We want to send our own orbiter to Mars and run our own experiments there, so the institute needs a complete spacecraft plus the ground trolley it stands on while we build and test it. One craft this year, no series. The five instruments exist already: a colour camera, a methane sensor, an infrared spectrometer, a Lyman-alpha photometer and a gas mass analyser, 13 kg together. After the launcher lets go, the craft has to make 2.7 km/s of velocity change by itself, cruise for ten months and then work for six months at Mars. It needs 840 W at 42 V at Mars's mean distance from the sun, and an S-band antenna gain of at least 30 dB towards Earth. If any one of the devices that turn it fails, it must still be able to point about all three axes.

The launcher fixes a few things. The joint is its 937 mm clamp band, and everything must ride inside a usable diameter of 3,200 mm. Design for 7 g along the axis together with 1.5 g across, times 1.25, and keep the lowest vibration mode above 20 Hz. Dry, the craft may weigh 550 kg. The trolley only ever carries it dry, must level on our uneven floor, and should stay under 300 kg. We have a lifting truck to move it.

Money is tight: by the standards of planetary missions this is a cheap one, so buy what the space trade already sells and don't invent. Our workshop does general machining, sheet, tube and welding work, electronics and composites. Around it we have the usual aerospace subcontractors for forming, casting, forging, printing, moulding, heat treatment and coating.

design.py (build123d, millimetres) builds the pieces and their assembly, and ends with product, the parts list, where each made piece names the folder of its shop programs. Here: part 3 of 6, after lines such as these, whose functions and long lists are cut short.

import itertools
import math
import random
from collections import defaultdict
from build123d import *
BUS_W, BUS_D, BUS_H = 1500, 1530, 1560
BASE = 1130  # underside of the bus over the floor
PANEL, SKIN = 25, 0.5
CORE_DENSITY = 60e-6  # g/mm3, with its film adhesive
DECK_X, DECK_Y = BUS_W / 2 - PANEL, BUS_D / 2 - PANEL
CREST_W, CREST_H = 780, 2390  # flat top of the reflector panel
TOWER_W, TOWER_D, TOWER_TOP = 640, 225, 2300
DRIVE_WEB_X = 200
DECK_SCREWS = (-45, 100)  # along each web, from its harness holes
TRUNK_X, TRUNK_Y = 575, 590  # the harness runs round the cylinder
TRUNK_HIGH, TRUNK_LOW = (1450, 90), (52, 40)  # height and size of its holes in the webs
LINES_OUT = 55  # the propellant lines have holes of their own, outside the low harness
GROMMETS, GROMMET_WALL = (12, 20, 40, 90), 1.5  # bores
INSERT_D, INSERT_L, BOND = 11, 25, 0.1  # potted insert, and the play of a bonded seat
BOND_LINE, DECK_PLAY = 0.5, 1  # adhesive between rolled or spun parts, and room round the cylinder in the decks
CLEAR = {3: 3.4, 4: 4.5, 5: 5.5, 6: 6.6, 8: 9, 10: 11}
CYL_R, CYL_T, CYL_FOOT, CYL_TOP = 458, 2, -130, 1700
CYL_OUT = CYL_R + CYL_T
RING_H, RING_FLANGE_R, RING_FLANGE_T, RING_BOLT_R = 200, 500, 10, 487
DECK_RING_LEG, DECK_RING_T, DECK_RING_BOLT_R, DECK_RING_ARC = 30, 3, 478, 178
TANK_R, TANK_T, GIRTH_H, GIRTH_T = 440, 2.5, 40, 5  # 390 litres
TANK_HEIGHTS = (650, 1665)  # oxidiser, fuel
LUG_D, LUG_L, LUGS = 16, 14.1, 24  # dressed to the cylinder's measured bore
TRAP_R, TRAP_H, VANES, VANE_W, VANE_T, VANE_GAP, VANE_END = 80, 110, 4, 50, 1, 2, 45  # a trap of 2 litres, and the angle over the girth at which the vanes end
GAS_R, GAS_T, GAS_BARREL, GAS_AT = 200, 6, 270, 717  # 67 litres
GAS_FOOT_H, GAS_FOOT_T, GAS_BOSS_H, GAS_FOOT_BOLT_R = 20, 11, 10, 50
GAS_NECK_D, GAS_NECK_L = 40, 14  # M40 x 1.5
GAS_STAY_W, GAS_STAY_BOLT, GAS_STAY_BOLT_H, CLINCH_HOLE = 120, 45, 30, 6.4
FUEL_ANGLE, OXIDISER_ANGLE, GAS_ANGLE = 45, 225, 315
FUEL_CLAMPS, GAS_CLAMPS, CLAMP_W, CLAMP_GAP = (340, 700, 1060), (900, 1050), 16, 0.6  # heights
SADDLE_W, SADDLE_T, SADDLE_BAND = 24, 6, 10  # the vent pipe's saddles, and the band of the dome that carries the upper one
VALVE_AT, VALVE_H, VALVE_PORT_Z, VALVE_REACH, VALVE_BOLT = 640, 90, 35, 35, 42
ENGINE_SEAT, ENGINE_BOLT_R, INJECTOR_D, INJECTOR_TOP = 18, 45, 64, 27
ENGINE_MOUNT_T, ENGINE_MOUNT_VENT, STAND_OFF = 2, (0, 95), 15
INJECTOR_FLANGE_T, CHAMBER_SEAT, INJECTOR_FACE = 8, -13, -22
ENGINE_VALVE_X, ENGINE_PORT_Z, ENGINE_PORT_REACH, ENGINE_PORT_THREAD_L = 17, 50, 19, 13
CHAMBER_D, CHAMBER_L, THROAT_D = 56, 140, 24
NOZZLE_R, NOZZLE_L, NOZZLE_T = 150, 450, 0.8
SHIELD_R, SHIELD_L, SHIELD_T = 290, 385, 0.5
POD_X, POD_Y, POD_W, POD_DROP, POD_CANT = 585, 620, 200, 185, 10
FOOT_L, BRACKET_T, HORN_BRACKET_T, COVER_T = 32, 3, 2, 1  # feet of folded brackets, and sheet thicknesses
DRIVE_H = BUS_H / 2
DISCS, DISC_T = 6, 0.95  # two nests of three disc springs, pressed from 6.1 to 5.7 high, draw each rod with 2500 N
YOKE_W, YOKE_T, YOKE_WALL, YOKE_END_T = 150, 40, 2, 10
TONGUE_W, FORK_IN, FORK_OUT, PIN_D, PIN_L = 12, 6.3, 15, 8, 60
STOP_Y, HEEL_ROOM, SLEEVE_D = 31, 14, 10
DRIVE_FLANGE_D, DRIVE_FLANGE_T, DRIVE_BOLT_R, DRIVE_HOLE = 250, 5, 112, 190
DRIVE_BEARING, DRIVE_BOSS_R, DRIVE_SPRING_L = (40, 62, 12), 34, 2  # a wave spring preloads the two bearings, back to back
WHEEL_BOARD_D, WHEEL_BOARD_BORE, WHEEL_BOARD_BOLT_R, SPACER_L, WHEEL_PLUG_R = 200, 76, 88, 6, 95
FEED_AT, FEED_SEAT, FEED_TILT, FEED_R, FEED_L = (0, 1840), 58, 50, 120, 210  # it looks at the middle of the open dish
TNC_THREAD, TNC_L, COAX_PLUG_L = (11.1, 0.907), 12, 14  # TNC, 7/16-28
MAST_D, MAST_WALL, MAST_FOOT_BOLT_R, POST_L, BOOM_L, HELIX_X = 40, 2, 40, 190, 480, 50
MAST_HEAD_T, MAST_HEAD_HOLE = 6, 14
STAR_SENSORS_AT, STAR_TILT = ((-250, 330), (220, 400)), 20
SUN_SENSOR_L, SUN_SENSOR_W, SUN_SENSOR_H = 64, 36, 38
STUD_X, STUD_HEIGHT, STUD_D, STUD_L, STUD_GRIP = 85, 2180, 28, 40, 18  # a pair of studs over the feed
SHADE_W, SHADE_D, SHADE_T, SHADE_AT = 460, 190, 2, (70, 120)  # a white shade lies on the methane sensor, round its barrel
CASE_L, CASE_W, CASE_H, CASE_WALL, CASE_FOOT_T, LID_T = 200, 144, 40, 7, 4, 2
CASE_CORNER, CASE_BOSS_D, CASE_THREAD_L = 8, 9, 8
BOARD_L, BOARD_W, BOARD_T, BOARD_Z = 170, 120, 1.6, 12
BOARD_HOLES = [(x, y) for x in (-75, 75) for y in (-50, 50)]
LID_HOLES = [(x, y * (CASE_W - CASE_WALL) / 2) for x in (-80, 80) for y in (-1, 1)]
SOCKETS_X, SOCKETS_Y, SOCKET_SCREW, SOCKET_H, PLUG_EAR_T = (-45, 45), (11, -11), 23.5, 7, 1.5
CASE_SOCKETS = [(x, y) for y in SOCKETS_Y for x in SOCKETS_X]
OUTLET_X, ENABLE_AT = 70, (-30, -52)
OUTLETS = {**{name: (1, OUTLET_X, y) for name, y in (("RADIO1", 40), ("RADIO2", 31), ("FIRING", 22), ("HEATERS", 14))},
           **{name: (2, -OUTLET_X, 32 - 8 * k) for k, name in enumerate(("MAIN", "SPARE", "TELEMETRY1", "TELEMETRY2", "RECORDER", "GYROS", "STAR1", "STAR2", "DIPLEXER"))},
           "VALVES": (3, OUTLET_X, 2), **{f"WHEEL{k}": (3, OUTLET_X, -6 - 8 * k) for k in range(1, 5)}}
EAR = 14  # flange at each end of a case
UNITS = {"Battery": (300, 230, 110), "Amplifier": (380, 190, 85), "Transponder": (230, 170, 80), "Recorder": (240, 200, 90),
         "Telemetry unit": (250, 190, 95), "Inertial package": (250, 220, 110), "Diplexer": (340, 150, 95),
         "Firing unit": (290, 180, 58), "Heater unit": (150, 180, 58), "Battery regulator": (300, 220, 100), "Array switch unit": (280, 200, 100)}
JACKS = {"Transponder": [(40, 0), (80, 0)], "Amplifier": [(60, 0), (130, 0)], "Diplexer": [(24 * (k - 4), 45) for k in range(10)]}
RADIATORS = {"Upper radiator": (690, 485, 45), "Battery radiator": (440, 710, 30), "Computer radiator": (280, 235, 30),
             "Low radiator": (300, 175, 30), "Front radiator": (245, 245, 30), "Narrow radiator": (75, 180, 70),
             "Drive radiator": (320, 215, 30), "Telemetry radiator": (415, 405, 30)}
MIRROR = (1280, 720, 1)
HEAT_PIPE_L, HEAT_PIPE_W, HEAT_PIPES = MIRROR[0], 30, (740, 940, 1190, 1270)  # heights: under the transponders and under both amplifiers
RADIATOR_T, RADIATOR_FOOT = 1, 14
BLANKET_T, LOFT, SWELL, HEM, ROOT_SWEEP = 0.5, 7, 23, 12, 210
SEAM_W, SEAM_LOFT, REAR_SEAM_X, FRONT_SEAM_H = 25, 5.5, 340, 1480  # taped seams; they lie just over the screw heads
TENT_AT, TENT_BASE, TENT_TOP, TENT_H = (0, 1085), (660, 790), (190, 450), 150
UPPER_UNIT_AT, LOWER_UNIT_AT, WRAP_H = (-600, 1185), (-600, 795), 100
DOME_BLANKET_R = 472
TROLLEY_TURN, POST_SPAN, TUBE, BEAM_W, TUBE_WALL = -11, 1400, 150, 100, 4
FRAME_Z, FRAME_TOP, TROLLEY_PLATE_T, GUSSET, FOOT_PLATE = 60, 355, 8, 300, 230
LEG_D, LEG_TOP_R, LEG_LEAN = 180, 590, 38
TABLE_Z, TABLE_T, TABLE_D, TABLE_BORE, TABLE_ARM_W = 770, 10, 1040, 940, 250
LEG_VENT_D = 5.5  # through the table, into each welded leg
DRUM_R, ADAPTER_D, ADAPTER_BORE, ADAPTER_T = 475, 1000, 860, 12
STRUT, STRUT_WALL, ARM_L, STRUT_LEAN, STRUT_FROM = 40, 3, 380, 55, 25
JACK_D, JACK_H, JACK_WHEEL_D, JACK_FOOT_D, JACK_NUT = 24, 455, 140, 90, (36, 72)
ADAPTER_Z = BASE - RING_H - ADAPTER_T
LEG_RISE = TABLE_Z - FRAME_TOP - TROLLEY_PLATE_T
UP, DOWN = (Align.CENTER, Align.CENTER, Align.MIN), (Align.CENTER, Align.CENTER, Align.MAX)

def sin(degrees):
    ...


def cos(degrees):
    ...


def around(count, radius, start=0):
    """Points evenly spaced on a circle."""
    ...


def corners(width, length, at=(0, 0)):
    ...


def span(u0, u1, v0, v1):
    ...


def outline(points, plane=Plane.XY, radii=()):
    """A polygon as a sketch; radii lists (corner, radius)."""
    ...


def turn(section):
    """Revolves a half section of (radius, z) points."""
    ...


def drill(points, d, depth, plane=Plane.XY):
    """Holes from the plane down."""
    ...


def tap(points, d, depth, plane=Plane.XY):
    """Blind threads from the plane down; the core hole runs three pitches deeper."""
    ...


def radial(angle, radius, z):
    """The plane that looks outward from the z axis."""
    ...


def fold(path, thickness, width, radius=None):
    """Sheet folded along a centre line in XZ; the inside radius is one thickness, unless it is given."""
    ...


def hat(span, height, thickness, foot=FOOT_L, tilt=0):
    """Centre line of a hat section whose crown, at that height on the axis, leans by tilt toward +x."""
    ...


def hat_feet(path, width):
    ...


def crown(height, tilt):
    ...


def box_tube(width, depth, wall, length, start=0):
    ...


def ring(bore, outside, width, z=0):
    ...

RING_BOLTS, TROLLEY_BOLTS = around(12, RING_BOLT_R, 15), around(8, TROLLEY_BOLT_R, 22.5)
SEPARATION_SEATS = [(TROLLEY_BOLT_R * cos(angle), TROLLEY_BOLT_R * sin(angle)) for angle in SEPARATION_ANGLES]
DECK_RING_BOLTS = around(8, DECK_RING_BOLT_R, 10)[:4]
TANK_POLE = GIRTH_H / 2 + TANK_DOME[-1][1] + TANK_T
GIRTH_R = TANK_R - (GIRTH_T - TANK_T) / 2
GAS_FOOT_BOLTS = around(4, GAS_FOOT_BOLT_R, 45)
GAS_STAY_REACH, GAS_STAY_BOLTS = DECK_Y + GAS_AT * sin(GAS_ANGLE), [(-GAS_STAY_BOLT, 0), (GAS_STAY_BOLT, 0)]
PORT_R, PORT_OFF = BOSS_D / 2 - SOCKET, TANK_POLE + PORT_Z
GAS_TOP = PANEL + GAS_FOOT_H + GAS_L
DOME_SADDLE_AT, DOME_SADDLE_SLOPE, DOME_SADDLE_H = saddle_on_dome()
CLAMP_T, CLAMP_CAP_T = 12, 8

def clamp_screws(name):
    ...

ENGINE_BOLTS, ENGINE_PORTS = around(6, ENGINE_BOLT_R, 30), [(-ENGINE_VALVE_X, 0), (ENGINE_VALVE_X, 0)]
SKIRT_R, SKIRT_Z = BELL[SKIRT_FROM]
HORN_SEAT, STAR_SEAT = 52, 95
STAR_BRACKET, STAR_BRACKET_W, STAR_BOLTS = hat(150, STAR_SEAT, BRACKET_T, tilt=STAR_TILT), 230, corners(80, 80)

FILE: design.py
def make_coax_plug():
    """z = 0 is the jack's face."""
    with BuildPart() as part:
        turn([(TNC_THREAD[0] / 2, -8), (7.5, -8), (7.5, 5), (4.5, 6), (4.5, COAX_PLUG_L), (0, COAX_PLUG_L), (0, 0), (TNC_THREAD[0] / 2, 0)])
    return part.part


def make_star_sensor_bracket():
    with BuildPart() as part:
        fold(STAR_BRACKET, BRACKET_T, STAR_BRACKET_W)
        drill(hat_feet(STAR_BRACKET, STAR_BRACKET_W), CLEAR[5], BRACKET_T, Plane.XY.offset(BRACKET_T))
        drill(STAR_BOLTS, CLEAR[5], BRACKET_T, crown(STAR_SEAT, STAR_TILT))
        drill([(0, 0)], 24, BRACKET_T, crown(STAR_SEAT, STAR_TILT))
    return part.part


def star_sensor(length, mouth):
    """Camera head and stepped baffle."""
    steps = [(45 + (mouth - 45) * k / 6, 130 + (length - 130) * k / 6) for k in range(7)]
    with BuildPart() as part:
        Box(110, 110, 130, align=UP)
        turn([(0, 130), *[p for (_, z0), (r, z1) in zip(steps, steps[1:]) for p in ((r, z0), (r, z1))], (mouth - 2, length), (38, 140), (0, 140)])
        drill(STAR_BOLTS, 5, 12, Plane.XY.rotated((180, 0, 0)))
    return part.part


def make_star_sensor():
    return star_sensor(470, 82)


def make_small_star_sensor():
    return star_sensor(370, 75)


MAST_BOLTS, MAST_FLOOR = around(4, MAST_FOOT_BOLT_R, 45), 5


def make_mast_foot():
    with BuildPart() as part:
        turn([(10, 0), (50, 0), (50, 4), (28, 4), (MAST_D / 2 + 3, 60), (MAST_D / 2 + BOND, 60), (MAST_D / 2 + BOND, MAST_FLOOR), (10, MAST_FLOOR)])
        drill(MAST_BOLTS, CLEAR[5], 4, Plane.XY.offset(4))
    return part.part


def make_antenna_post():
    return ring(MAST_D - 2 * MAST_WALL, MAST_D, POST_L)


def make_antenna_boom():
    return ring(MAST_D - 2 * MAST_WALL, MAST_D, BOOM_L)


def make_mast_head():
    with BuildPart() as part:
        with BuildSketch():
            SlotCenterToCenter(2 * HELIX_X, 80)
        extrude(amount=MAST_HEAD_T)
        drill([(-HELIX_X, 0), (HELIX_X, 0)], 8, MAST_HEAD_T, Plane.XY.offset(MAST_HEAD_T))
        drill([(0, 0)], MAST_HEAD_HOLE, MAST_HEAD_T, Plane.XY.offset(MAST_HEAD_T))
    return part.part


def make_mast_grommet():
    return ring(MAST_HEAD_HOLE - 2 * GROMMET_WALL, MAST_HEAD_HOLE - BOND, MAST_HEAD_T)


def make_helix_antenna():
    with BuildPart() as part:
        turn([(0, -6), (4, -6), (4, 0), (18, 0), (18, 20), (15, 22), (15, 125), (12, 130), (0, 130)])
    return part.part


def make_crest_stud():
    with BuildPart() as part:
        Cylinder(STUD_D / 2, STUD_L, align=UP)
        chamfer(part.edges().filter_by(GeomType.CIRCLE).sort_by(Axis.Z)[-1], 3)
        drill([(0, 0)], CLEAR[5], STUD_L, Plane.XY.offset(STUD_L))
        drill([(0, 0)], 10, STUD_L - STUD_GRIP, Plane.XY.offset(STUD_L))
    return part.part


def make_sun_sensor():
    with BuildPart() as part:
        Box(SUN_SENSOR_L, SUN_SENSOR_W, SUN_SENSOR_H, align=UP)
        chamfer(part.edges().group_by(Axis.Z)[-1], 10)
        drill([(0, 0)], 10, 3, Plane.XY.offset(SUN_SENSOR_H))
    return part.part


# ---------------------------------------------------------------- avionics and instruments


def ears(length, width):
    return corners(length + EAR + 2, width - 24)


def make_avionics_case():
    with BuildPart() as part:
        Box(CASE_L + 2 * EAR + 2, CASE_W, CASE_FOOT_T, align=UP)
        Box(CASE_L, CASE_W, CASE_H, align=UP)
        with BuildSketch(Plane.XY.offset(CASE_FOOT_T)):
            RectangleRounded(CASE_L - 2 * CASE_WALL, CASE_W - 2 * CASE_WALL, CASE_CORNER)
        extrude(amount=CASE_H, mode=Mode.SUBTRACT)
        with Locations(*BOARD_HOLES):
            Cylinder(CASE_BOSS_D / 2, BOARD_Z, align=UP)
        tap(BOARD_HOLES, 3, CASE_THREAD_L, Plane.XY.offset(BOARD_Z))
        tap(LID_HOLES, 3, 7, Plane.XY.offset(CASE_H))
        drill(ears(CASE_L, CASE_W), CLEAR[5], CASE_FOOT_T, Plane.XY.offset(CASE_FOOT_T))
    return part.part


def d_shell(grow=0):
    """Shell of a 25-way D-sub, IEC 60807-3."""
    shape = [(-19.5 - grow, 4.3 + grow), (-18 - grow, -4.3 - grow), (18 + grow, -4.3 - grow), (19.5 + grow, 4.3 + grow)]
    return outline(shape, radii=[(c, 2.5) for c in shape])


def jack_posts(sockets):
    return [(x + side * SOCKET_SCREW, y) for x, y in sockets for side in (-1, 1)]


def make_avionics_lid():
    with BuildPart() as part:
        with BuildSketch():
            RectangleRounded(CASE_L, CASE_W, 2)
        extrude(amount=LID_T)
        face = Plane.XY.offset(LID_T)
        drill([(x, y) for x, y in LID_HOLES], CLEAR[3], LID_T, face)
        drill(jack_posts(CASE_SOCKETS), 3, LID_T, face)
        for x, y in CASE_SOCKETS:
            extrude(Pos(x, y) * d_shell(0.3), LID_T, mode=Mode.SUBTRACT)
    return part.part


def make_d_socket():
    with BuildPart() as part:
        Box(53, 12.5, 1, align=UP)
        extrude(d_shell(), SOCKET_H, both=True)
        drill([(-SOCKET_SCREW, 0), (SOCKET_SCREW, 0)], 3.1, 1, Plane.XY.offset(1))
    return part.part


POST_THREAD_L = 5.5


def make_jack_post():
    """It holds a socket to the lid, and takes the plug's screw; z = 0 is its shoulder."""
    with BuildPart() as part:
        extrude(outline(around(6, 2.35 / cos(30), 30)), SOCKET_H - 1)
        Cylinder(1.5, 5, align=DOWN)
        drill([(0, 0)], 3, POST_THREAD_L, Plane.XY.offset(SOCKET_H - 1))
    return part.part


def make_d_plug():
    """Its shell, which keys it, its ears, and the hood that gathers the wires; z = 0 is the socket's face."""
    with BuildPart() as part:
        with BuildSketch():
            add(d_shell(0.6))
            add(d_shell(0.05), mode=Mode.SUBTRACT)
        extrude(amount=1.2 - SOCKET_H)
        Box(53, 12.5, PLUG_EAR_T, align=UP)
        with BuildSketch():
            RectangleRounded(40, 15, 3)
        extrude(amount=8)
        with BuildSketch():
            RectangleRounded(35, 8, 2)
        extrude(amount=8, mode=Mode.SUBTRACT)
        drill(jack_posts([(0, 0)]), 3.2, PLUG_EAR_T, Plane.XY.offset(PLUG_EAR_T))
    return part.part


def grommet(bore):
    return ring(bore, bore + 2 * GROMMET_WALL, PANEL, -PANEL)


def case_board():
    with BuildPart() as part:
        Box(BOARD_L, BOARD_W, BOARD_T, align=UP)
        drill(BOARD_HOLES, 3.2, BOARD_T, Plane.XY.offset(BOARD_T))
    return part.part


def make_computer_board():
    return case_board()


def make_drive_board():
    return case_board()


# Plated holes for its thick wires, by size
SUPPLY_HOLES = [(CASE_SOCKETS[0][0], CASE_SOCKETS[0][1] + y) for y in (-7, 7)]
OUTLET_HOLES = {name: [(OUTLET_X + x, OUTLETS[name][2]) for x in (-3, 3)] for name in ("RADIO1", "RADIO2", "VALVES")}
WIRE_HOLES = {4.4: SUPPLY_HOLES, 2.15: sum(OUTLET_HOLES.values(), [])}


def make_power_board():
    with BuildPart() as part:
        add(case_board())
        for d, points in WIRE_HOLES.items():
            drill(points, d, BOARD_T, Plane.XY.offset(BOARD_T))
    return part.part


def unit_sockets(length, jacks=()):
    return [(SOCKETS_X[0], 0)] if jacks else [(x, 0) for x in SOCKETS_X] if length >= 150 else [(0, 0)]


def unit(length, width, height, jacks=()):
    """A bought unit in a flanged case; on its top are its D-sub sockets between their jack posts, and its coaxial jacks."""
    sockets = unit_sockets(length, jacks)
    with BuildPart() as part:
        Box(length, width, height, align=UP)
        fillet(part.edges().filter_by(Axis.Z), 6)
        Box(length + 2 * EAR + 2, width, CASE_FOOT_T, align=UP)
        for x, y in sockets:
            extrude(Pos(x, y, height) * d_shell(), SOCKET_H)
        for x, y, d, rise in [(*p, 4.7, SOCKET_H) for p in jack_posts(sockets)] + [(*p, TNC_THREAD[0], TNC_L) for p in jacks]:
            with Locations((x, y, height)):
                Cylinder(d / 2, rise, align=UP)
        drill(jack_posts(sockets), 3, POST_THREAD_L, Plane.XY.offset(height + SOCKET_H))
        drill(ears(length, width), CLEAR[5], CASE_FOOT_T, Plane.XY.offset(CASE_FOOT_T))
    return part.part


def make_battery():
    return unit(*UNITS["Battery"])

def make_amplifier():
    return unit(*UNITS["Amplifier"], JACKS["Amplifier"])


def make_transponder():
    return unit(*UNITS["Transponder"], JACKS["Transponder"])


def make_recorder():
    return unit(*UNITS["Recorder"])


def make_telemetry_unit():
    return unit(*UNITS["Telemetry unit"])


def make_inertial_package():
    return unit(*UNITS["Inertial package"])


def make_diplexer():
    return unit(*UNITS["Diplexer"], JACKS["Diplexer"])


def make_firing_unit():
    return unit(*UNITS["Firing unit"])


def make_heater_unit():
    return unit(*UNITS["Heater unit"])


def make_battery_regulator():
    return unit(*UNITS["Battery regulator"])


def make_array_switch_unit():
    return unit(*UNITS["Array switch unit"])


# Instruments: length, width and height of the case on its feet
CAMERA, METHANE, SPECTROMETER, PHOTOMETER, ANALYSER = (110, 110, 120), (250, 150, 150), (280, 150, 130), (150, 110, 110), (220, 150, 170)


def instrument(size, barrel_at, barrel):
    """A case with its barrel, which is (radius at the root, radius at the mouth, length)."""
    root, mouth, length = barrel
    with BuildPart() as part:
        add(unit(*size))
        with Locations(barrel_at):
            Cone(root, mouth, length, align=UP)
        drill([(0, 0)], 2 * root - 8, length - 5, barrel_at.offset(length))
    return part.part


def make_colour_camera():
    return instrument(CAMERA, radial(90, CAMERA[1] / 2, 70), (32, 42, 110))


METHANE_BARREL, METHANE_AXIS = (45, 50, 70), 85


def make_methane_sensor():
    return instrument(METHANE, radial(90, METHANE[1] / 2, METHANE_AXIS), METHANE_BARREL)


def make_instrument_shade():
    """x runs along the tower's back and y out from it; the barrel passes the hole."""
    with BuildPart() as part:
        with BuildSketch():
            with Locations(SHADE_AT):
                RectangleRounded(SHADE_W, SHADE_D, 10)
            with Locations((0, METHANE_AXIS)):
                Circle(METHANE_BARREL[1] + 2, mode=Mode.SUBTRACT)
        extrude(amount=SHADE_T)
    return part.part


def make_thermal_spectrometer():
    return instrument(SPECTROMETER, radial(0, SPECTROMETER[0] / 2, 85), (30, 36, 90))


def make_photometer():
    return instrument(PHOTOMETER, radial(180, PHOTOMETER[0] / 2, 70), (24, 20, 90))


def make_mass_analyser():
    with BuildPart() as part:
        add(instrument(ANALYSER, radial(90, ANALYSER[1] / 2, 110), (30, 24, 230)))
        with Locations((20, -ANALYSER[1] / 2 - 50, 0)):
            Box(140, 100, 110, align=UP)
    return part.part


def make_arming_plug():
    with BuildPart() as part:
        Box(70, 70, 4, align=UP)
        turn([(0, 0), (21, 0), (21, 50), (25, 50), (25, 95), (0, 95)])
        drill(corners(54, 54), CLEAR[5], 4, Plane.XY.offset(4))
    return part.part


TERMINAL_BLOCK = (60, 12, 12)


def make_terminal_block():
    with BuildPart() as part:
        Box(*TERMINAL_BLOCK, align=UP)
    return part.part


def make_heat_pipe():
    """Its flanges lie against both skins: it takes heat through the panel, and along the mirror."""
    with BuildPart() as part:
        Box(HEAT_PIPE_L, 12, PANEL - 2 * SKIN)
        with Locations((0, 0, PANEL / 2 - SKIN - 0.75), (0, 0, SKIN + 0.75 - PANEL / 2)):
            Box(HEAT_PIPE_L, HEAT_PIPE_W, 1.5)
    return part.part


# ---------------------------------------------------------------- radiators and blankets


def radiator_line(name):
    width, _, height = RADIATORS[name]
    return hat(width - RADIATOR_T, height, RADIATOR_T, RADIATOR_FOOT)


def radiator(name, posts=()):
    with BuildPart() as part:
        fold(radiator_line(name), RADIATOR_T, RADIATORS[name][1])
        if posts:
            drill(posts, 86, RADIATOR_T, Plane.XY.offset(RADIATORS[name][2]))
    return part.part


def make_upper_radiator():
    return radiator("Upper radiator")


def make_battery_radiator():
    return radiator("Battery radiator")


def make_computer_radiator():
    return radiator("Computer radiator")


def make_low_radiator():
    return radiator("Low radiator")


def make_front_radiator():
    return radiator("Front radiator")


def make_narrow_radiator():
    return radiator("Narrow radiator")


def make_drive_radiator():
    return radiator("Drive radiator")


def make_telemetry_radiator():
    return radiator("Telemetry radiator", [TELEMETRY_POST])


def make_mirror_radiator():
    with BuildPart() as part:
        Box(*MIRROR, align=UP)
    return part.part


def triangles(grid, closed, chance):
    """Splits the cells of a grid of points, each along a diagonal taken by chance."""
    out = []
    for row, above in zip(grid, grid[1:]):
        for k in range(len(row) - (not closed)):
            a, b, c, d = row[k], row[(k + 1) % len(row)], above[(k + 1) % len(row)], above[k]
            out += [(a, b, c), (a, c, d)] if chance.random() < 0.5 else [(a, b, d), (b, c, d)]
    return [t for t in out if len(set(t)) == 3]


def seam(lines, axis, at):
    """The grid's line that is nearest to the seam gives way to the two straight edges of its tape."""
    k = min(range(len(lines)), key=lambda k: abs(lines[k][0][axis] - at))
    edges = [[(*[at + side * SEAM_W / 2 if i == axis else p[i] for i in (0, 1)], min(p[2], SEAM_LOFT)) for p in lines[k]] for side in (-1, 1)]
    return [*lines[:k], *edges, *lines[k + 1:]]


def quilt(rows, tacks, pitch=110, swell=SWELL, skirt=0, smooth_at=None, seams_across=(), seams_up=()):
    """The crinkled surface of a flat blanket. rows: (v, left edge, right edge); at the tacks it lies on its hook tape; a skirt folds round its sides and top."""
    chance = random.Random(len(tacks) + rows[-1][0])
    levels = [rows[0]] + [[p + (q - p) * (k + 1) / n for p, q in zip(a, b)] for a, b in zip(rows, rows[1:]) for n in [max(round((b[0] - a[0]) / pitch), 2)] for k in range(n)]
    across, grid = max(round((rows[0][2] - rows[0][1]) / pitch), 3), []
    for j, (v, left, right) in enumerate(levels):
        inside = lambda i: 0 < i < across and 0 < j < len(levels) - 1
        grid.append([(left + (right - left) * (i + inside(i) * chance.uniform(-0.3, 0.3)) / across, v + inside(i) * chance.uniform(-0.3, 0.3) * pitch,
                      LOFT + inside(i) * chance.uniform(0, swell)) for i in range(across + 1)])
    if smooth_at:  # where the wing's root sweeps over it
        grid = [[(u, v, LOFT if math.dist((u, v), smooth_at) < ROOT_SWEEP + 1.3 * pitch else z) for u, v, z in row] for row in grid]
    for u, v in tacks:
        j = max(k for k, level in enumerate(levels[:-2]) if level[0] <= v or k == 1)
        i = min(max(int((u - levels[j][1]) / (levels[j][2] - levels[j][1]) * across), 1), across - 2)
        for jj, ii in ((j, i), (j, i + 1), (j + 1, i), (j + 1, i + 1)):
            grid[jj][ii] = (*grid[jj][ii][:2], 0)
    for u in seams_up:
        grid = [list(row) for row in zip(*seam(list(zip(*grid)), 0, u))]
    for v in seams_across:
        grid = seam(grid, 1, v)
    if skirt:
        grid = [[(row[0][0] - 10, row[0][1], -skirt), *row, (row[-1][0] + 10, row[-1][1], -skirt)] for row in grid]
        grid.append([(u, v + 10, -skirt) for u, v, _ in grid[-1]])
    return triangles(grid, False, chance)


def loop(size, z, counts, at=(0, 0)):
    points = corners(*size, at)
    return [(a[0] + (b[0] - a[0]) * k / n, a[1] + (b[1] - a[1]) * k / n, z) for a, b, n in zip(points, points[1:] + points[:1], counts * 2) for k in range(n)]


def drape(hem, base, top, tiers, crinkle):
    """The surface of a tailored cover: a flat hem, crinkled sides from the base loop to the top loop, and a lid."""
    chance = random.Random(len(base) + tiers)
    middle = tuple(sum(p[k] for p in top) / len(top) for k in range(3))
    sides = []
    for tier in range(1, tiers):
        shares = [(tier + chance.uniform(-0.3, 0.3), tier + chance.uniform(-crinkle, crinkle)) for _ in base]
        sides.append([(a[0] + (b[0] - a[0]) * s / tiers, a[1] + (b[1] - a[1]) * s / tiers, a[2] + (b[2] - a[2]) * (s + t - tier) / tiers)
                      for a, b, (s, t) in zip(base, top, shares)])
    return triangles([hem, base, *sides, top, [middle] * len(top)], True, chance)


def wrap(base, top, height, counts, tiers, crinkle=0.3, shift=(0, 0)):
    return drape(loop([s + 2 * HEM for s in base], 0, counts), loop(base, 0, counts), loop(top, height, counts, shift), tiers, crinkle)


def slab(surface, lower, upper):
    """The solid between two images of a surface."""
    edges = [(t[k - 1], t[k]) for t in surface for k in range(3)]
    rim = set(edges) - {(b, a) for a, b in edges}
    facets = [[upper(p) for p in t] for t in surface] + [[lower(p) for p in t[::-1]] for t in surface]
    facets += [f for a, b in sorted(rim) for f in ([lower(a), lower(b), upper(b)], [lower(a), upper(b), upper(a)])]
    return Solid(Shell([Face(Wire.make_polygon(f)) for f in facets]))


def pierce(windows):
    """Windows are (u, v, diameter) or (u, v, width, length) with an angle, if any."""
    if not windows:
        return
    with BuildSketch() as sketch:
        for u, v, *size in windows:
            with Locations((u, v)):
                if len(size) == 1:
                    Circle(size[0] / 2)
                else:
                    Rectangle(*size[:2], rotation=sum(size[2:]))
    extrude(Pos(0, 0, -200) * sketch.sketch, 500, mode=Mode.SUBTRACT, clean=False)


def blanket(name):
    surface, normals = SURFACES[name](), defaultdict(Vector)
    for triangle in surface:
        a, b, c = map(Vector, triangle)
        for point in triangle:
            normals[point] += (b - a).cross(c - a).normalized()
    with BuildPart() as part:
        add(slab(surface, lambda p: p, lambda p: Vector(p) + normals[p].normalized() * BLANKET_T), clean=False)
        pierce(WINDOWS[name])
    return part.part


def dome_surface():
    chance, count, rise = random.Random(1), 30, TANK_HEIGHTS[1] + 40 - BUS_H
    level = lambda r, z, twist=0: [(x, y, z) for x, y in around(count, r, twist)]
    grid = [level(DOME_BLANKET_R + 28 + HEM, 0), level(DOME_BLANKET_R + 28, 0), level(DOME_BLANKET_R + 20, rise / 2)]
    for angle in (3, 19, 32, 44, 56, 68, 79):
        swells = [DOME_BLANKET_R + chance.uniform(0, 8 + angle / 4) for _ in range(count)]
        grid.append([(x * r, y * r, rise + r * sin(angle)) for (x, y), r in zip(around(count, cos(angle)), swells)])
    return triangles([*grid, [(0, 0, rise + DOME_BLANKET_R + 12)] * count], True, chance)


FEED_ROOT, FEED_WRAP_TILT = (200, 175), 38  # half axes of the feed's wrap on the panel, and the lean at which it lifts off its pad
FEED_WRAP = crown(FEED_SEAT, FEED_WRAP_TILT)


def feed_surface():
    """Its hem lies on the panel, and its lid on the horn's mouth."""
    mouth, count = crown(FEED_SEAT, FEED_TILT).offset(COVER_T + FEED_L), 20
    on_panel = lambda grow: [tuple(FEED_WRAP.to_local_coords(Vector(x * (FEED_ROOT[0] + grow), y * (FEED_ROOT[1] + grow), 0))) for x, y in around(count, 1)]
    lid = [tuple(FEED_WRAP.to_local_coords(mouth.from_local_coords((x, y, 0)))) for x, y in around(count, FEED_R + 6)]
    return drape(on_panel(HEM), on_panel(0), lid, 4, 0.3)


RIM_X, RIM_Y, TOWER_H = BUS_W / 2 + 12, BUS_D / 2 - 20, TOWER_TOP - BUS_H
POD_WRAP, POD_WRAP_AT = (340, 330), (600, 610)
UPPER_WRAP, LOWER_WRAP = (270, 400), (270, 290)
SURFACES = {
    "Front blanket": lambda: quilt([(2, -RIM_X, RIM_X), (BUS_H + 10, -RIM_X, RIM_X), (CREST_H + 10, -CREST_W / 2 - 12, CREST_W / 2 + 12)],
                                   [(-450, 330), (520, 330), (560, 1180), (-120, 2200), (130, 2200)], 85, skirt=20, seams_across=[FRONT_SEAM_H]),
    "Rear blanket": lambda: quilt([(2, -RIM_X, RIM_X), (BUS_H + 14, -RIM_X, RIM_X)], [(-400, 250), (440, 200), (420, 1330), (-420, 760)], skirt=20, smooth_at=(0, DRIVE_H),
                                  seams_across=[DRIVE_H], seams_up=[-REAR_SEAM_X, REAR_SEAM_X]),
    "Left blanket": lambda: quilt([(2, -RIM_Y, RIM_Y), (BUS_H + 4, -RIM_Y, RIM_Y)], [(-600, 200), (-600, 950), (400, 950)]),
    "Right blanket": lambda: quilt([(2, -RIM_Y, RIM_Y), (BUS_H + 4, -RIM_Y, RIM_Y)], [(-560, 200), (560, 200), (540, 480), (-560, 480)]),
    "Top blanket": lambda: quilt([(12 - DECK_Y, -RIM_X + 5, RIM_X - 5), (RIM_Y, -RIM_X + 5, RIM_X - 5)], [(620, 170), (620, -170), (-620, 170), (0, 610)], swell=16),
    "Bottom blanket": lambda: quilt([(-BUS_D / 2, -BUS_W / 2, BUS_W / 2), (BUS_D / 2, -BUS_W / 2, BUS_W / 2)], [(600, 200), (600, -200), (-600, 200), (260, 630)], 125, 16),
    "Crest blanket": lambda: quilt([(BUS_H + 28, 45 - BUS_W / 2, BUS_W / 2 - 45), (CREST_H, 32 - CREST_W / 2, CREST_W / 2 - 32)], [(-520, 1720), (470, 1720)], swell=16),
    "Tower back blanket": lambda: quilt([(250, -TOWER_W / 2 - 6, TOWER_W / 2 + 6), (TOWER_H + 6, -TOWER_W / 2 - 6, TOWER_W / 2 + 6)], [(-170, 380), (170, 380)], 90, 12),
    "Tower left blanket": lambda: quilt([(28, -TOWER_D / 2 - 6, TOWER_D / 2 - 26), (TOWER_H + 6, -TOWER_D / 2 - 6, TOWER_D / 2 - 26)], [(0, 150), (0, 560)], 70, 14),
    "Tower right blanket": lambda: quilt([(28, -TOWER_D / 2 + 26, TOWER_D / 2 + 6), (TOWER_H + 6, -TOWER_D / 2 + 26, TOWER_D / 2 + 6)], [(0, 110), (0, 640)], 70, 14),
    "Tower top blanket": lambda: quilt([(-TOWER_D / 2 + 26, -TOWER_W / 2 - 6, TOWER_W / 2 + 6), (TOWER_D / 2 + 6, -TOWER_W / 2 - 6, TOWER_W / 2 + 6)], [(-200, 0), (230, 0)], 70, 14),
    "Dome blanket": dome_surface,
    "Feed blanket": feed_surface,
    "Tent blanket": lambda: wrap(TENT_BASE, TENT_TOP, TENT_H, [4, 7], 3, 0.12, (0, 40)),
    "Upper unit blanket": lambda: wrap(UPPER_WRAP, (220, 340), WRAP_H, [4, 6], 3),
    "Lower unit blanket": lambda: wrap(LOWER_WRAP, (220, 205), WRAP_H, [4, 4], 3),
    "Pod blanket": lambda: wrap(POD_WRAP, (265, 240), POD_DROP - 32, [5, 5], 3, shift=(POD_X - POD_WRAP_AT[0], 0)),
}
WINDOWS = defaultdict(list)


def make_front_blanket():
    return blanket("Front blanket")


def make_rear_blanket():
    return blanket("Rear blanket")


def make_left_blanket():
    return blanket("Left blanket")


def make_right_blanket():
    return blanket("Right blanket")


def make_top_blanket():
    return blanket("Top blanket")


def make_bottom_blanket():
    return blanket("Bottom blanket")


def make_crest_blanket():
    return blanket("Crest blanket")


def make_tower_back_blanket():
    return blanket("Tower back blanket")


def make_tower_left_blanket():
    return blanket("Tower left blanket")


def make_tower_right_blanket():
    return blanket("Tower right blanket")


def make_tower_top_blanket():
    return blanket("Tower top blanket")


def make_dome_blanket():
    return blanket("Dome blanket")


def make_feed_blanket():
    return blanket("Feed blanket")


def make_tent_blanket():
    return blanket("Tent blanket")


def make_upper_unit_blanket():
    return blanket("Upper unit blanket")


def make_lower_unit_blanket():
    return blanket("Lower unit blanket")


def make_pod_blanket():
    return blanket("Pod blanket")


# ---------------------------------------------------------------- trolley


def make_trolley_post():
    with BuildPart() as part:
        box_tube(TUBE, TUBE, TUBE_WALL, FRAME_TOP - FRAME_Z)
    return part.part


def make_trolley_beam():
    with BuildPart() as part:
        box_tube(TUBE, BEAM_W, TUBE_WALL, POST_SPAN - TUBE)
    return part.part


def mitre(length, lower, upper):
    """Cuts a tube's ends at a slant, on the axis at z = 0 and at its length."""
    split(bisect_by=crown(0, lower), keep=Keep.TOP)
    split(bisect_by=crown(length, upper), keep=Keep.BOTTOM)


LEG_L, STRUT_L = LEG_RISE / cos(LEG_LEAN), (ARM_L - STRUT_FROM - STRUT) / sin(STRUT_LEAN)


def make_trolley_leg():
    with BuildPart() as part:
        add(ring(LEG_D - 2 * TUBE_WALL, LEG_D, LEG_L + 2 * LEG_D, -LEG_D))
        mitre(LEG_L, LEG_LEAN, LEG_LEAN)
    return part.part


def square_plate(size):
    with BuildPart() as part:
        with BuildSketch():
            RectangleRounded(size, size, 10)
        extrude(amount=TROLLEY_PLATE_T)
    return part.part


def make_gusset():
    return square_plate(GUSSET)


def make_foot_plate():
    return square_plate(FOOT_PLATE)


LEG_VENTS = around(4, LEG_TOP_R, 45)


def make_trolley_table():
    with BuildPart() as part:
        with BuildSketch():
            Circle(TABLE_D / 2)
            for angle in (45, 135):
                RectangleRounded(2 * LEG_TOP_R + TABLE_ARM_W, TABLE_ARM_W, 40, rotation=angle)
            Circle(TABLE_BORE / 2, mode=Mode.SUBTRACT)
        extrude(amount=TABLE_T)
        drill(LEG_VENTS, LEG_VENT_D, TABLE_T, Plane.XY.offset(TABLE_T))
    return part.part


def make_adapter_drum():
    return ring(2 * DRUM_R, 2 * (DRUM_R + TUBE_WALL), ADAPTER_Z - TABLE_Z - TABLE_T)


def make_adapter_flange():
    with BuildPart() as part:
        add(ring(ADAPTER_BORE, ADAPTER_D, ADAPTER_T))
        drill(TROLLEY_BOLTS, CLEAR[8], ADAPTER_T, Plane.XY.offset(ADAPTER_T))
    return part.part


def make_jack_upright():
    with BuildPart() as part:
        box_tube(STRUT, STRUT, STRUT_WALL, FRAME_TOP - FRAME_Z)
    return part.part


def make_jack_arm():
    with BuildPart() as part:
        box_tube(STRUT, STRUT, STRUT_WALL, ARM_L)
    return part.part


def make_jack_strut():
    with BuildPart() as part:
        box_tube(STRUT, STRUT, STRUT_WALL, STRUT_L + 2 * STRUT, -STRUT)
        mitre(STRUT_L, STRUT_LEAN, STRUT_LEAN - 90)
    return part.part


def make_jack_nut():
    return make_nut(JACK_D, *JACK_NUT)


JACK_BALL = [(0, 6), (5, 6), (8, 11), (8, 15), (6.5, 19), (6.5, 22)]


def make_jack_spindle():
    """With its spoked handwheel; z = 0 is the floor."""
    with BuildPart() as part:
        turn([*JACK_BALL, (6.5, 26), (JACK_D / 2, 30), (JACK_D / 2, JACK_H - 35), (20, JACK_H - 35), (20, JACK_H), (0, JACK_H)])
        with Locations((0, 0, JACK_H - 8)):
            Torus(JACK_WHEEL_D / 2 - 8, 8)
            for angle in (0, 90):
                Box(JACK_WHEEL_D - 16, 14, 8, rotation=(0, 0, angle))
    return part.part


def make_jack_foot():
    with BuildPart() as part:
        turn([(0, 0), (JACK_FOOT_D / 2, 0), (JACK_FOOT_D / 2, 6), (14, 22), *JACK_BALL[::-1]])
    return part.part


# ---------------------------------------------------------------- standard parts


def hexagon_socket(across, top, depth):
    extrude(outline(around(6, across / 2 / cos(30)), Plane.XY.offset(top - depth)), depth, mode=Mode.SUBTRACT)


def make_screw(d, length):
    """ISO 4762."""
    head, key = {3: (5.5, 2.5), 4: (7, 3), 5: (8.5, 4), 6: (10, 5), 8: (13, 6), 10: (16, 8)}[d]
    with BuildPart() as part:
        turn([(0, -length), (d / 2, -length), (d / 2, 0), (head / 2, 0), (head / 2, d), (0, d)])
        hexagon_socket(key, d, 0.55 * d)
    return part.part


def make_clinch_nut():
    with BuildPart() as part:
        turn([(2.5, -0.9), (CLINCH_HOLE / 2, -0.9), (CLINCH_HOLE / 2, 0), (4.35, 0), (4.35, 2), (2.5, 2)])
    return part.part


def make_set_screw(d, length):
    with BuildPart() as part:
        turn([(0, -length), (0.38 * d, -length), (d / 2, 0.12 * d - length), (d / 2, 0), (0, 0)])
        hexagon_socket(d / 2, 0, 0.6 * d)
    return part.part


def make_nut(d, across, height):
    with BuildPart() as part:
        extrude(outline(around(6, across / 2 / cos(30))), height)
        drill([(0, 0)], d, height, Plane.XY.offset(height))
    return part.part


def make_insert():
    return ring(5, INSERT_D, INSERT_L, -INSERT_L)


def make_drive_bearing_outer_ring():
    return ring(51.1, *DRIVE_BEARING[1:])


def make_drive_bearing_inner_ring():
    return ring(DRIVE_BEARING[0], 51, DRIVE_BEARING[2])


def make_drive_wave_spring():
    return ring(54, DRIVE_BEARING[1] - 0.5, DRIVE_SPRING_L)


def make_wheel_bearing_outer_ring():
    return ring(15.2, 26, 8)


def make_wheel_bearing_inner_ring():
    return ring(10, 15.1, 8)


def make_wheel_rotor():
    return ring(17, 24.7, 8)


def make_wave_spring():
    return ring(21, 25.8, 1)


def make_spacer():
    return ring(3.2, 6, SPACER_L)


def make_hinge_bush():
    return ring(PIN_D, 10.04, TONGUE_W, -TONGUE_W / 2)


def make_spool():
    return ring(CLEAR[5], INSERT_D, INSERT_L, -INSERT_L)


def make_sleeve():
    return ring(5, SLEEVE_D, YOKE_T - YOKE_WALL)


def make_disc_spring():
    return ring(8.2, 16, DISC_T)


# ---------------------------------------------------------------- where the pieces go, and in which order

PLACES, BODIES, JOINS = defaultdict(list), defaultdict(list), []
JOINTS, STOPS, SPRINGS, COUPLES, FOLLOWERS, DRIVES, CABLES = [], [], [], [], [], [], []
BUS = Pos(0, 0, BASE)
FLIP = Rot(180, 0, 0)


def spot(place, x=0, y=0, z=0):
    """A point of a placed piece, in the product's frame."""
    return [round(v, 3) for v in (place * Pos(x, y, z)).position]


def way(place, x=0, y=0, z=1):
    """A direction of a placed piece, in the product's frame."""
    return [round(v, 5) for v in (place * Pos(x, y, z)).position - place.position]


def frame(origin, x_dir, z_dir):
    return BUS * Plane(origin, x_dir=x_dir, z_dir=z_dir).location


def join(kind, copy, *others):
    JOINS.extend([copy, other, kind] for other in others)


class Stage:
    """A sub-assembly. It names each copy that is put into it, and keeps the steps."""

    def __init__(self, name, body="bus"):
        self.name, self.body, self.steps = name, body, []

    def copy(self, piece, place, body=None):
        PLACES[piece].append(place)
        BODIES[body or self.body].append(name := f"{piece}-{len(PLACES[piece])}")
        return name

    def step(self, names, direction, travel):
        self.steps.append({"put": names, "from": direction, "travel": travel} if self.steps else {"put": names})

    def from_the_side(self, direction, distance):
        """What was put last is first brought in sideways, under a bracket."""
        last = self.steps[-1]
        travel = last.pop("travel")
        last["path"] = [[round(v * travel, 3) for v in last.pop("from")], [round(v * distance, 3) for v in direction]]

    def put(self, piece, place, comes=(0, 0, 1), travel=60, body=None):
        """comes: the way from which it comes, in its own frame."""
        self.step([name := self.copy(piece, place, body)], way(place, *comes), travel)
        return name

    def put_unit(self, parts, comes=(0, 0, 1), travel=60):
        """The fixed and the moving part of a bought unit, each as (piece, place, body)."""
        self.step(names := [self.copy(*part) for part in parts], way(parts[0][1], *comes), travel)
        return names

    def put_many(self, piece, place, points, z=0, travel=30, body=None):
        self.step(names := [self.copy(piece, place * Pos(x, y, z), body) for x, y in points], way(place), travel)
        return names

    def screws(self, d, length, place, points=((0, 0),), z=0, body=None):
        return self.put_many(f"Screw M{d}x{length}", place, points, z, length + 2, body)

    def bolt(self, panel, place, points, grip, body=None):
        """Screws what stands on a panel to inserts in it."""
        for x, y in points:
            panel.insert(spot(place, x, y))
        self.screws(5, min(length for length in (10, 12, 20, 25, 30) if length >= grip + 7), place, points, grip, body)

    def install(self, stage, direction, travel):
        self.steps.append({"group": stage.name, "steps": stage.steps})
        self.steps.append({"put": ["@" + stage.name], "from": list(direction), "travel": travel})


class Panel(Stage):
    """A sandwich panel under its outer face. It gathers the holes and inserts that its fittings need."""

    def __init__(self, piece, place, shape, holes=(), thickness=PANEL, body="bus", blanket=None):
        super().__init__(f"{piece.lower()} {len(PLACES[piece + ' core']) + 1}", body)
        self.place, self.shape, self.thickness, self.blanket = place, shape, thickness, blanket
        self.holes, self.edge_pockets, self.slots, self.normal = list(holes), [], [], way(place)
        PANELS.setdefault(piece, self)
        self.core = self.put(piece + " core", place * Pos(0, 0, SKIN - thickness))
        self.skins = [self.put(piece + " skin", place * Pos(0, 0, z), (0, 0, side), 30) for z, side in ((-SKIN, 1), (-thickness, -1))]
        join("glue", self.core, *self.skins)

    def local(self, point):
        return tuple(round(v, 3) for v in Plane(self.place).to_local_coords(Vector(point)))

    def on(self, u, v, angle=0):
        return self.place * Pos(u, v) * Rot(0, 0, angle)

    def under(self, u, v, angle=0):
        return self.place * Pos(u, v, -self.thickness) * Rot(0, 180, 0) * Rot(0, 0, angle)

    def pot(self, place, piece="Insert", direction=None):
        """Bonds an insert or a grommet into the core before the skins go on."""
        name, direction = self.copy(piece, place), direction or way(place)
        join("glue", name, self.core)
        alike = [step for step in self.steps if step.get("from") == direction and step["put"][0].startswith(piece)]
        alike[0]["put"].append(name) if alike else self.steps.insert(1, {"put": [name], "from": direction, "travel": 30})
        return name

    def embed(self, piece, place, slot):
        """Bonds a piece as thick as the core into a slot in it, and to both skins; the slot's corners are points of the piece."""
        self.slots.append([self.local(spot(place, *point))[:2] for point in slot])
        join("glue", self.pot(place, piece, self.normal), *self.skins)

    def insert(self, point, piece="Insert"):
        """A spool is a plain insert, for a screw that passes through: it keeps the core from being crushed."""
        u, v, _ = self.local(point)
        self.holes.append((u, v, INSERT_D + BOND))
        self.pot(self.on(u, v), piece)

    def grommet(self, u, v, bore):
        self.holes.append((u, v, bore + 2 * GROMMET_WALL + BOND))
        self.pot(self.on(u, v), f"Grommet {bore}")

    def edge_insert(self, place):
        (u, v, _), (a, b, _) = self.local(spot(place)), self.local(spot(place, z=1))
        self.edge_pockets.append(((u, v), (round(a - u), round(b - v), 0)))
        self.pot(place)

    def screw_to(self, stage, edges):
        """Screws this panel to the edges of others; edges lists (panel, points on this face)."""
        for panel, points in edges:
            for u, v in points:
                self.insert(spot(self.place, u, v), "Spool")
                panel.edge_insert(self.place * Pos(u, v, -self.thickness))
        stage.screws(5, 35, self.place, [p for _, points in edges for p in points])

    def face(self):
        with BuildSketch() as sketch:
            add(outline(self.shape))
            for d in sorted({d for _, _, d in self.holes}):
                with Locations(*[(u, v) for u, v, size in self.holes if size == d]):
                    Circle(d / 2, mode=Mode.SUBTRACT)
        return sketch.sketch

    def grams(self):
        area = abs(sum(a[0] * b[1] - a[1] * b[0] for a, b in zip(self.shape, self.shape[1:] + self.shape[:1]))) / 2
        return round((area - sum(math.pi * d * d / 4 for _, _, d in self.holes)) * (self.thickness - 2 * SKIN) * CORE_DENSITY, -1)


PANELS, craft = {}, Stage("craft")
TOWER_Y = TOWER_D / 2 - DECK_Y
front = Panel("Front panel", frame((0, -BUS_D / 2, 0), (1, 0, 0), (0, -1, 0)), [(-BUS_W / 2, 0), (BUS_W / 2, 0), (BUS_W / 2, BUS_H), (CREST_W / 2, CREST_H),
                                                                                 (-CREST_W / 2, CREST_H), (-BUS_W / 2, BUS_H)], blanket="Front blanket")
rear = Panel("Rear panel", frame((0, BUS_D / 2, 0), (-1, 0, 0), (0, 1, 0)), span(-BUS_W / 2, BUS_W / 2, 0, BUS_H), [(0, DRIVE_H, DRIVE_HOLE)], blanket="Rear blanket")
left = Panel("Left panel", frame((-BUS_W / 2, 0, 0), (0, -1, 0), (-1, 0, 0)), span(-DECK_Y, DECK_Y, 0, BUS_H), blanket="Left blanket")
right = Panel("Right panel", frame((BUS_W / 2, 0, 0), (0, 1, 0), (1, 0, 0)), span(-DECK_Y, DECK_Y, 0, BUS_H), blanket="Right blanket")
top, bottom = (Panel(f"{name} deck", place, corners(2 * DECK_X, 2 * DECK_Y), [(0, 0, 2 * (CYL_OUT + DECK_PLAY))], blanket=f"{name} blanket")
               for name, place in (("Top", BUS * Pos(0, 0, BUS_H)), ("Bottom", BUS * FLIP)))
DRIVE_WEB_FROM = math.sqrt(CYL_OUT ** 2 - (DRIVE_WEB_X - PANEL / 2) ** 2)


def web(piece, angle, aside, start, end, trunk):
    place = BUS * Rot(0, 0, angle) * Plane((0, aside - PANEL / 2, 0), x_dir=(1, 0, 0), z_dir=(0, -1, 0)).location
    panel = Panel(piece, place, span(start + BOND, end, PANEL, BUS_H - PANEL))
    for height, bore in (TRUNK_HIGH, TRUNK_LOW):
        panel.grommet(trunk, height, bore)
    panel.grommet(trunk + LINES_OUT, *TRUNK_LOW)
    return panel


right_web, left_web = (web("Side web", angle, 0, CYL_OUT, DECK_X, TRUNK_X) for angle in (0, 180))
front_web = web("Front web", 270, 0, CYL_OUT, DECK_Y, TRUNK_Y)
drive_webs = [web("Drive web", 90, side * DRIVE_WEB_X, DRIVE_WEB_FROM, DECK_Y, TRUNK_Y) for side in (1, -1)]
webs = [right_web, left_web, front_web, *drive_webs]


def web_screws(deck):
    return [(panel, [deck.local(spot(panel.place, panel.holes[0][0] + u, 0, -PANEL / 2))[:2] for u in DECK_SCREWS]) for panel in webs]


# Primary structure
launcher_ring = craft.put("Launcher ring", BUS)
SEPARATION_SWITCHES = [BUS * Pos(x, y, -RING_H) * FLIP for x, y in SEPARATION_SEATS]
for place in SEPARATION_SWITCHES:
    craft.put("Separation switch", place, travel=20)
ENGINE = BUS * Pos(0, 0, ENGINE_SEAT) * Rot(0, 0, FUEL_ANGLE)
engine_mount = craft.put("Engine mount", ENGINE * Pos(0, 0, SHIELD_T + STAND_OFF) * FLIP, (0, 0, -1), 200)
cylinder = craft.put("Thrust cylinder", BUS, travel=200)  # into the groove between ring and skirt, which is filled with adhesive
join("glue", launcher_ring, cylinder, engine_mount)
join("glue", engine_mount, cylinder)
craft.install(bottom, (0, 0, 1), 1750)
for x, y in RING_BOLTS:
    bottom.insert(spot(BUS, x, y), "Spool")
craft.screws(5, 35, BUS, RING_BOLTS, PANEL)

# Main engine
engine = Stage("engine")
injector = engine.put("Injector", ENGINE)
chamber = engine.put("Chamber", ENGINE * Pos(0, 0, CHAMBER_SEAT), (0, 0, -1))
join("weld", chamber, injector, engine.put("Nozzle", ENGINE * Pos(0, 0, CHAMBER_SEAT - CHAMBER_L - SKIRT_Z - NOZZLE_T) * FLIP))  # electron beam
engine.put("Heat shield", ENGINE * FLIP, (0, 0, -1))
engine.put_many("Stand-off", ENGINE, ENGINE_BOLTS, SHIELD_T)
craft.install(engine, (0, 0, -1), 300)
craft.screws(5, 25, ENGINE, ENGINE_BOLTS, SHIELD_T + STAND_OFF + ENGINE_MOUNT_T)
engine_valves = [craft.put("Engine valve", ENGINE * Rot(0, 0, a) * Pos(ENGINE_VALVE_X, 0, INJECTOR_TOP)) for a in (0, 180)]


def pipe_stub(stage, piece, angle, height, fitting):
    join("weld", name := stage.put(piece, BUS * radial(angle, PORT_R, height).location), fitting)
    return name


def propellant_tank(name, height, outlet_angle):
    """Two domes welded to the girth between them; trap and vanes go in before the upper one."""
    stage, place = Stage(name), BUS * Pos(0, 0, height)
    girth, floor = stage.put("Tank girth", place), Pos(0, 0, TANK_T - TANK_POLE)
    domes = [stage.put("Tank dome", place * floor, (0, 0, -1))]
    join("weld", trap := stage.put("Screen trap", place * floor, travel=520), domes[0])
    for k in range(VANES):
        join("weld", stage.put("Tank vane", place * Rot(0, 0, 360 * k / VANES) * Plane.XZ.offset(-VANE_T / 2).location, (0, 1, 0), 520), trap, girth)
    domes.append(stage.put("Tank dome", place * FLIP * floor, (0, 0, -1), 360))
    join("weld", girth, *domes)
    for side, shell in zip((FLIP, Pos(0, 0, 0)), domes):
        join("press", stage.put("Skirt hoop", place * side * Pos(0, 0, GIRTH_H / 2), travel=480), shell)
    outlet = stage.put("Outlet boss", place * Rot(0, 0, outlet_angle) * FLIP * Pos(0, 0, TANK_POLE))
    inlet = stage.put("Inlet boss", place * Rot(0, 0, GAS_ANGLE) * Pos(0, 0, TANK_POLE))
    join("weld", outlet, domes[0])
    join("weld", inlet, domes[1])
    for k in range(LUGS):
        join("weld", stage.put("Tank lug", place * radial(360 * (k + 0.5) / LUGS, GIRTH_R + GIRTH_T, 0).location), girth)
    return stage, pipe_stub(stage, "Outlet pipe", outlet_angle, height - PORT_OFF, outlet), inlet, girth, domes[1]


def hang_tank(stage, height):
    craft.install(stage, (0, 0, 1), CYL_TOP + 520 - height)
    for k in range(LUGS):
        craft.screws(8, 10, BUS * radial(360 * (k + 0.5) / LUGS, CYL_OUT, height).location)


def lay_pipe(piece, angle, fitting, stage=craft, travel=200):
    join("weld", name := stage.put(piece, BUS * Rot(0, 0, angle), (1, 0, 0), travel), fitting)  # orbital weld
    return name


def clamp_pipes(name, angle, heights):
    """Each clamp is set to the welded pipes and bonded to the cylinder there, so that it strains no weld."""
    for height in heights:
        place = BUS * Rot(0, 0, angle) * Plane.XZ.location * Pos(0, height)
        join("glue", craft.put(name, place, (0, 0, -1), 30), cylinder)
        craft.put(name + " cap", place, travel=30)
        craft.screws(4, 20, place, clamp_screws(name), CLAMP_CAP_T)


engine_pipes = [lay_pipe("Engine pipe", angle, valve, travel=640) for angle, valve in zip((FUEL_ANGLE, OXIDISER_ANGLE), engine_valves)]
oxidiser_tank, oxidiser_outlet, oxidiser_boss, *_ = propellant_tank("oxidiser tank", TANK_HEIGHTS[0], OXIDISER_ANGLE)
oxidiser_inlet = pipe_stub(oxidiser_tank, "Inlet pipe", GAS_ANGLE, TANK_HEIGHTS[0] + PORT_OFF, oxidiser_boss)
hang_tank(oxidiser_tank, TANK_HEIGHTS[0])
oxidiser_pipe, lower_gas_pipe = lay_pipe("Oxidiser pipe", OXIDISER_ANGLE, oxidiser_outlet), lay_pipe("Lower gas pipe", GAS_ANGLE, oxidiser_inlet)

# Webs and top deck
for panel in webs:
    craft.install(panel, way(panel.place, 1, 0, 0), 330)
bottom.screw_to(craft, web_screws(bottom))
for panel, angle in ((right_web, 270), (left_web, 90), (front_web, 180)):
    join("glue", craft.put("Radial cleat", BUS * Rot(0, 0, angle) * Pos(0, 0, BUS_H / 2) * Rot(-90, 0, 0), (1, 0, 1), 100), panel.skins[0], cylinder)

for panel, angle, face in ((drive_webs[0], 180, 1), (drive_webs[1], 0, 0)):
    join("glue", craft.put("Drive cleat", BUS * Pos(0, 0, BUS_H / 2) * Rot(0, angle, 0) * Rot(-90, 0, 0), (1, 0, 1), 100), panel.skins[face], cylinder)
craft.install(top, (0, 0, 1), 200)
top.screw_to(craft, web_screws(top))
for place in (top.place, top.place * Rot(0, 0, 180)):
    join("glue", craft.put("Deck ring", place, travel=200), cylinder)
    craft.bolt(top, place, DECK_RING_BOLTS, DECK_RING_T)

# Fuel tank, helium tank and valves
fuel_tank, fuel_outlet, fuel_inlet, *bearers = propellant_tank("fuel tank", TANK_HEIGHTS[1], FUEL_ANGLE)
saddles = [fuel_tank.put(piece, BUS * Rot(0, 0, GAS_ANGLE) * Pos(r, 0, h) * Rot(0, slope - 90, 0) * Pos(0, 0, -SADDLE_T / 2), (1, 0, 0), 30)
           for piece, (r, h), slope in (("Girth saddle", (GIRTH_R + GIRTH_T, TANK_HEIGHTS[1]), 90), ("Dome saddle", DOME_SADDLE_AT, DOME_SADDLE_SLOPE))]
vent_pipe = lay_pipe("Vent pipe", GAS_ANGLE, fuel_inlet, fuel_tank, 100)
for saddle_copy, bearer in zip(saddles, bearers):
    join("glue", saddle_copy, bearer, vent_pipe)
hang_tank(fuel_tank, TANK_HEIGHTS[1])
fuel_pipe, upper_gas_pipe = lay_pipe("Fuel pipe", FUEL_ANGLE, fuel_outlet), lay_pipe("Upper gas pipe", GAS_ANGLE, vent_pipe, travel=300)
clamp_pipes("Fuel clamp", FUEL_ANGLE, FUEL_CLAMPS)
clamp_pipes("Gas clamp", GAS_ANGLE, GAS_CLAMPS)
LATCH_VALVES = [BUS * Rot(0, 0, angle) * Pos(VALVE_AT, 0, PANEL) for angle in (FUEL_ANGLE, OXIDISER_ANGLE)]
for place, pipes in zip(LATCH_VALVES, zip((fuel_pipe, oxidiser_pipe), engine_pipes)):
    join("weld", craft.put("Latch valve", place, (1, 0, 0), 100), *pipes)
    craft.bolt(bottom, place, [(0, -VALVE_BOLT), (0, VALVE_BOLT)], 5)
GAS = BUS * Rot(0, 0, GAS_ANGLE) * Pos(GAS_AT, 0, 0)
GAS_STAY_PLACE = GAS * Rot(0, 0, 270 - GAS_ANGLE) * Pos(0, 0, GAS_TOP - GAS_NECK_L + BRACKET_T / 2)
GAS_STAY_FACE = GAS_STAY_PLACE * radial(0, GAS_STAY_REACH, GAS_STAY_BOLT_H).location
gas_tank = Stage("helium tank")
gas_tank.put("Helium tank", GAS * Pos(0, 0, PANEL + GAS_FOOT_H))
gas_tank.put("Gas tank foot", GAS * Pos(0, 0, PANEL), (0, 0, -1))
join("press", gas_tank.put("Gas tank stay", GAS_STAY_PLACE), *gas_tank.put_many("Clinch nut", GAS_STAY_FACE * FLIP, GAS_STAY_BOLTS, BRACKET_T, 10))
gas_tank.put("Neck nut", GAS_STAY_PLACE * Pos(0, 0, BRACKET_T / 2) * FLIP, (0, 0, -1), 20)
join("weld", gas_tank.put("Regulator", GAS * Pos(0, 0, GAS_TOP)), lower_gas_pipe, upper_gas_pipe)
craft.install(gas_tank, way(GAS, 1, 0, 0), 550)
for x, y in GAS_FOOT_BOLTS:
    bottom.insert(spot(GAS, x, y), "Spool")
craft.screws(5, 35, GAS * FLIP, GAS_FOOT_BOLTS)

# Avionics, on the open panels
SOCKETS, PLUGS, COAX_PLUGS, UNIT_SIZES = {}, {}, {}, {}


def connect(stage, name, place, sockets):
    """Notes a unit's sockets for the harness, and the steps at which its plugs and their screws go on."""
    SOCKETS[name], PLUGS[name] = [place * Pos(x, y) for x, y in sockets], ([], [])
    for step in PLUGS[name]:
        stage.step(step, way(place), 10)
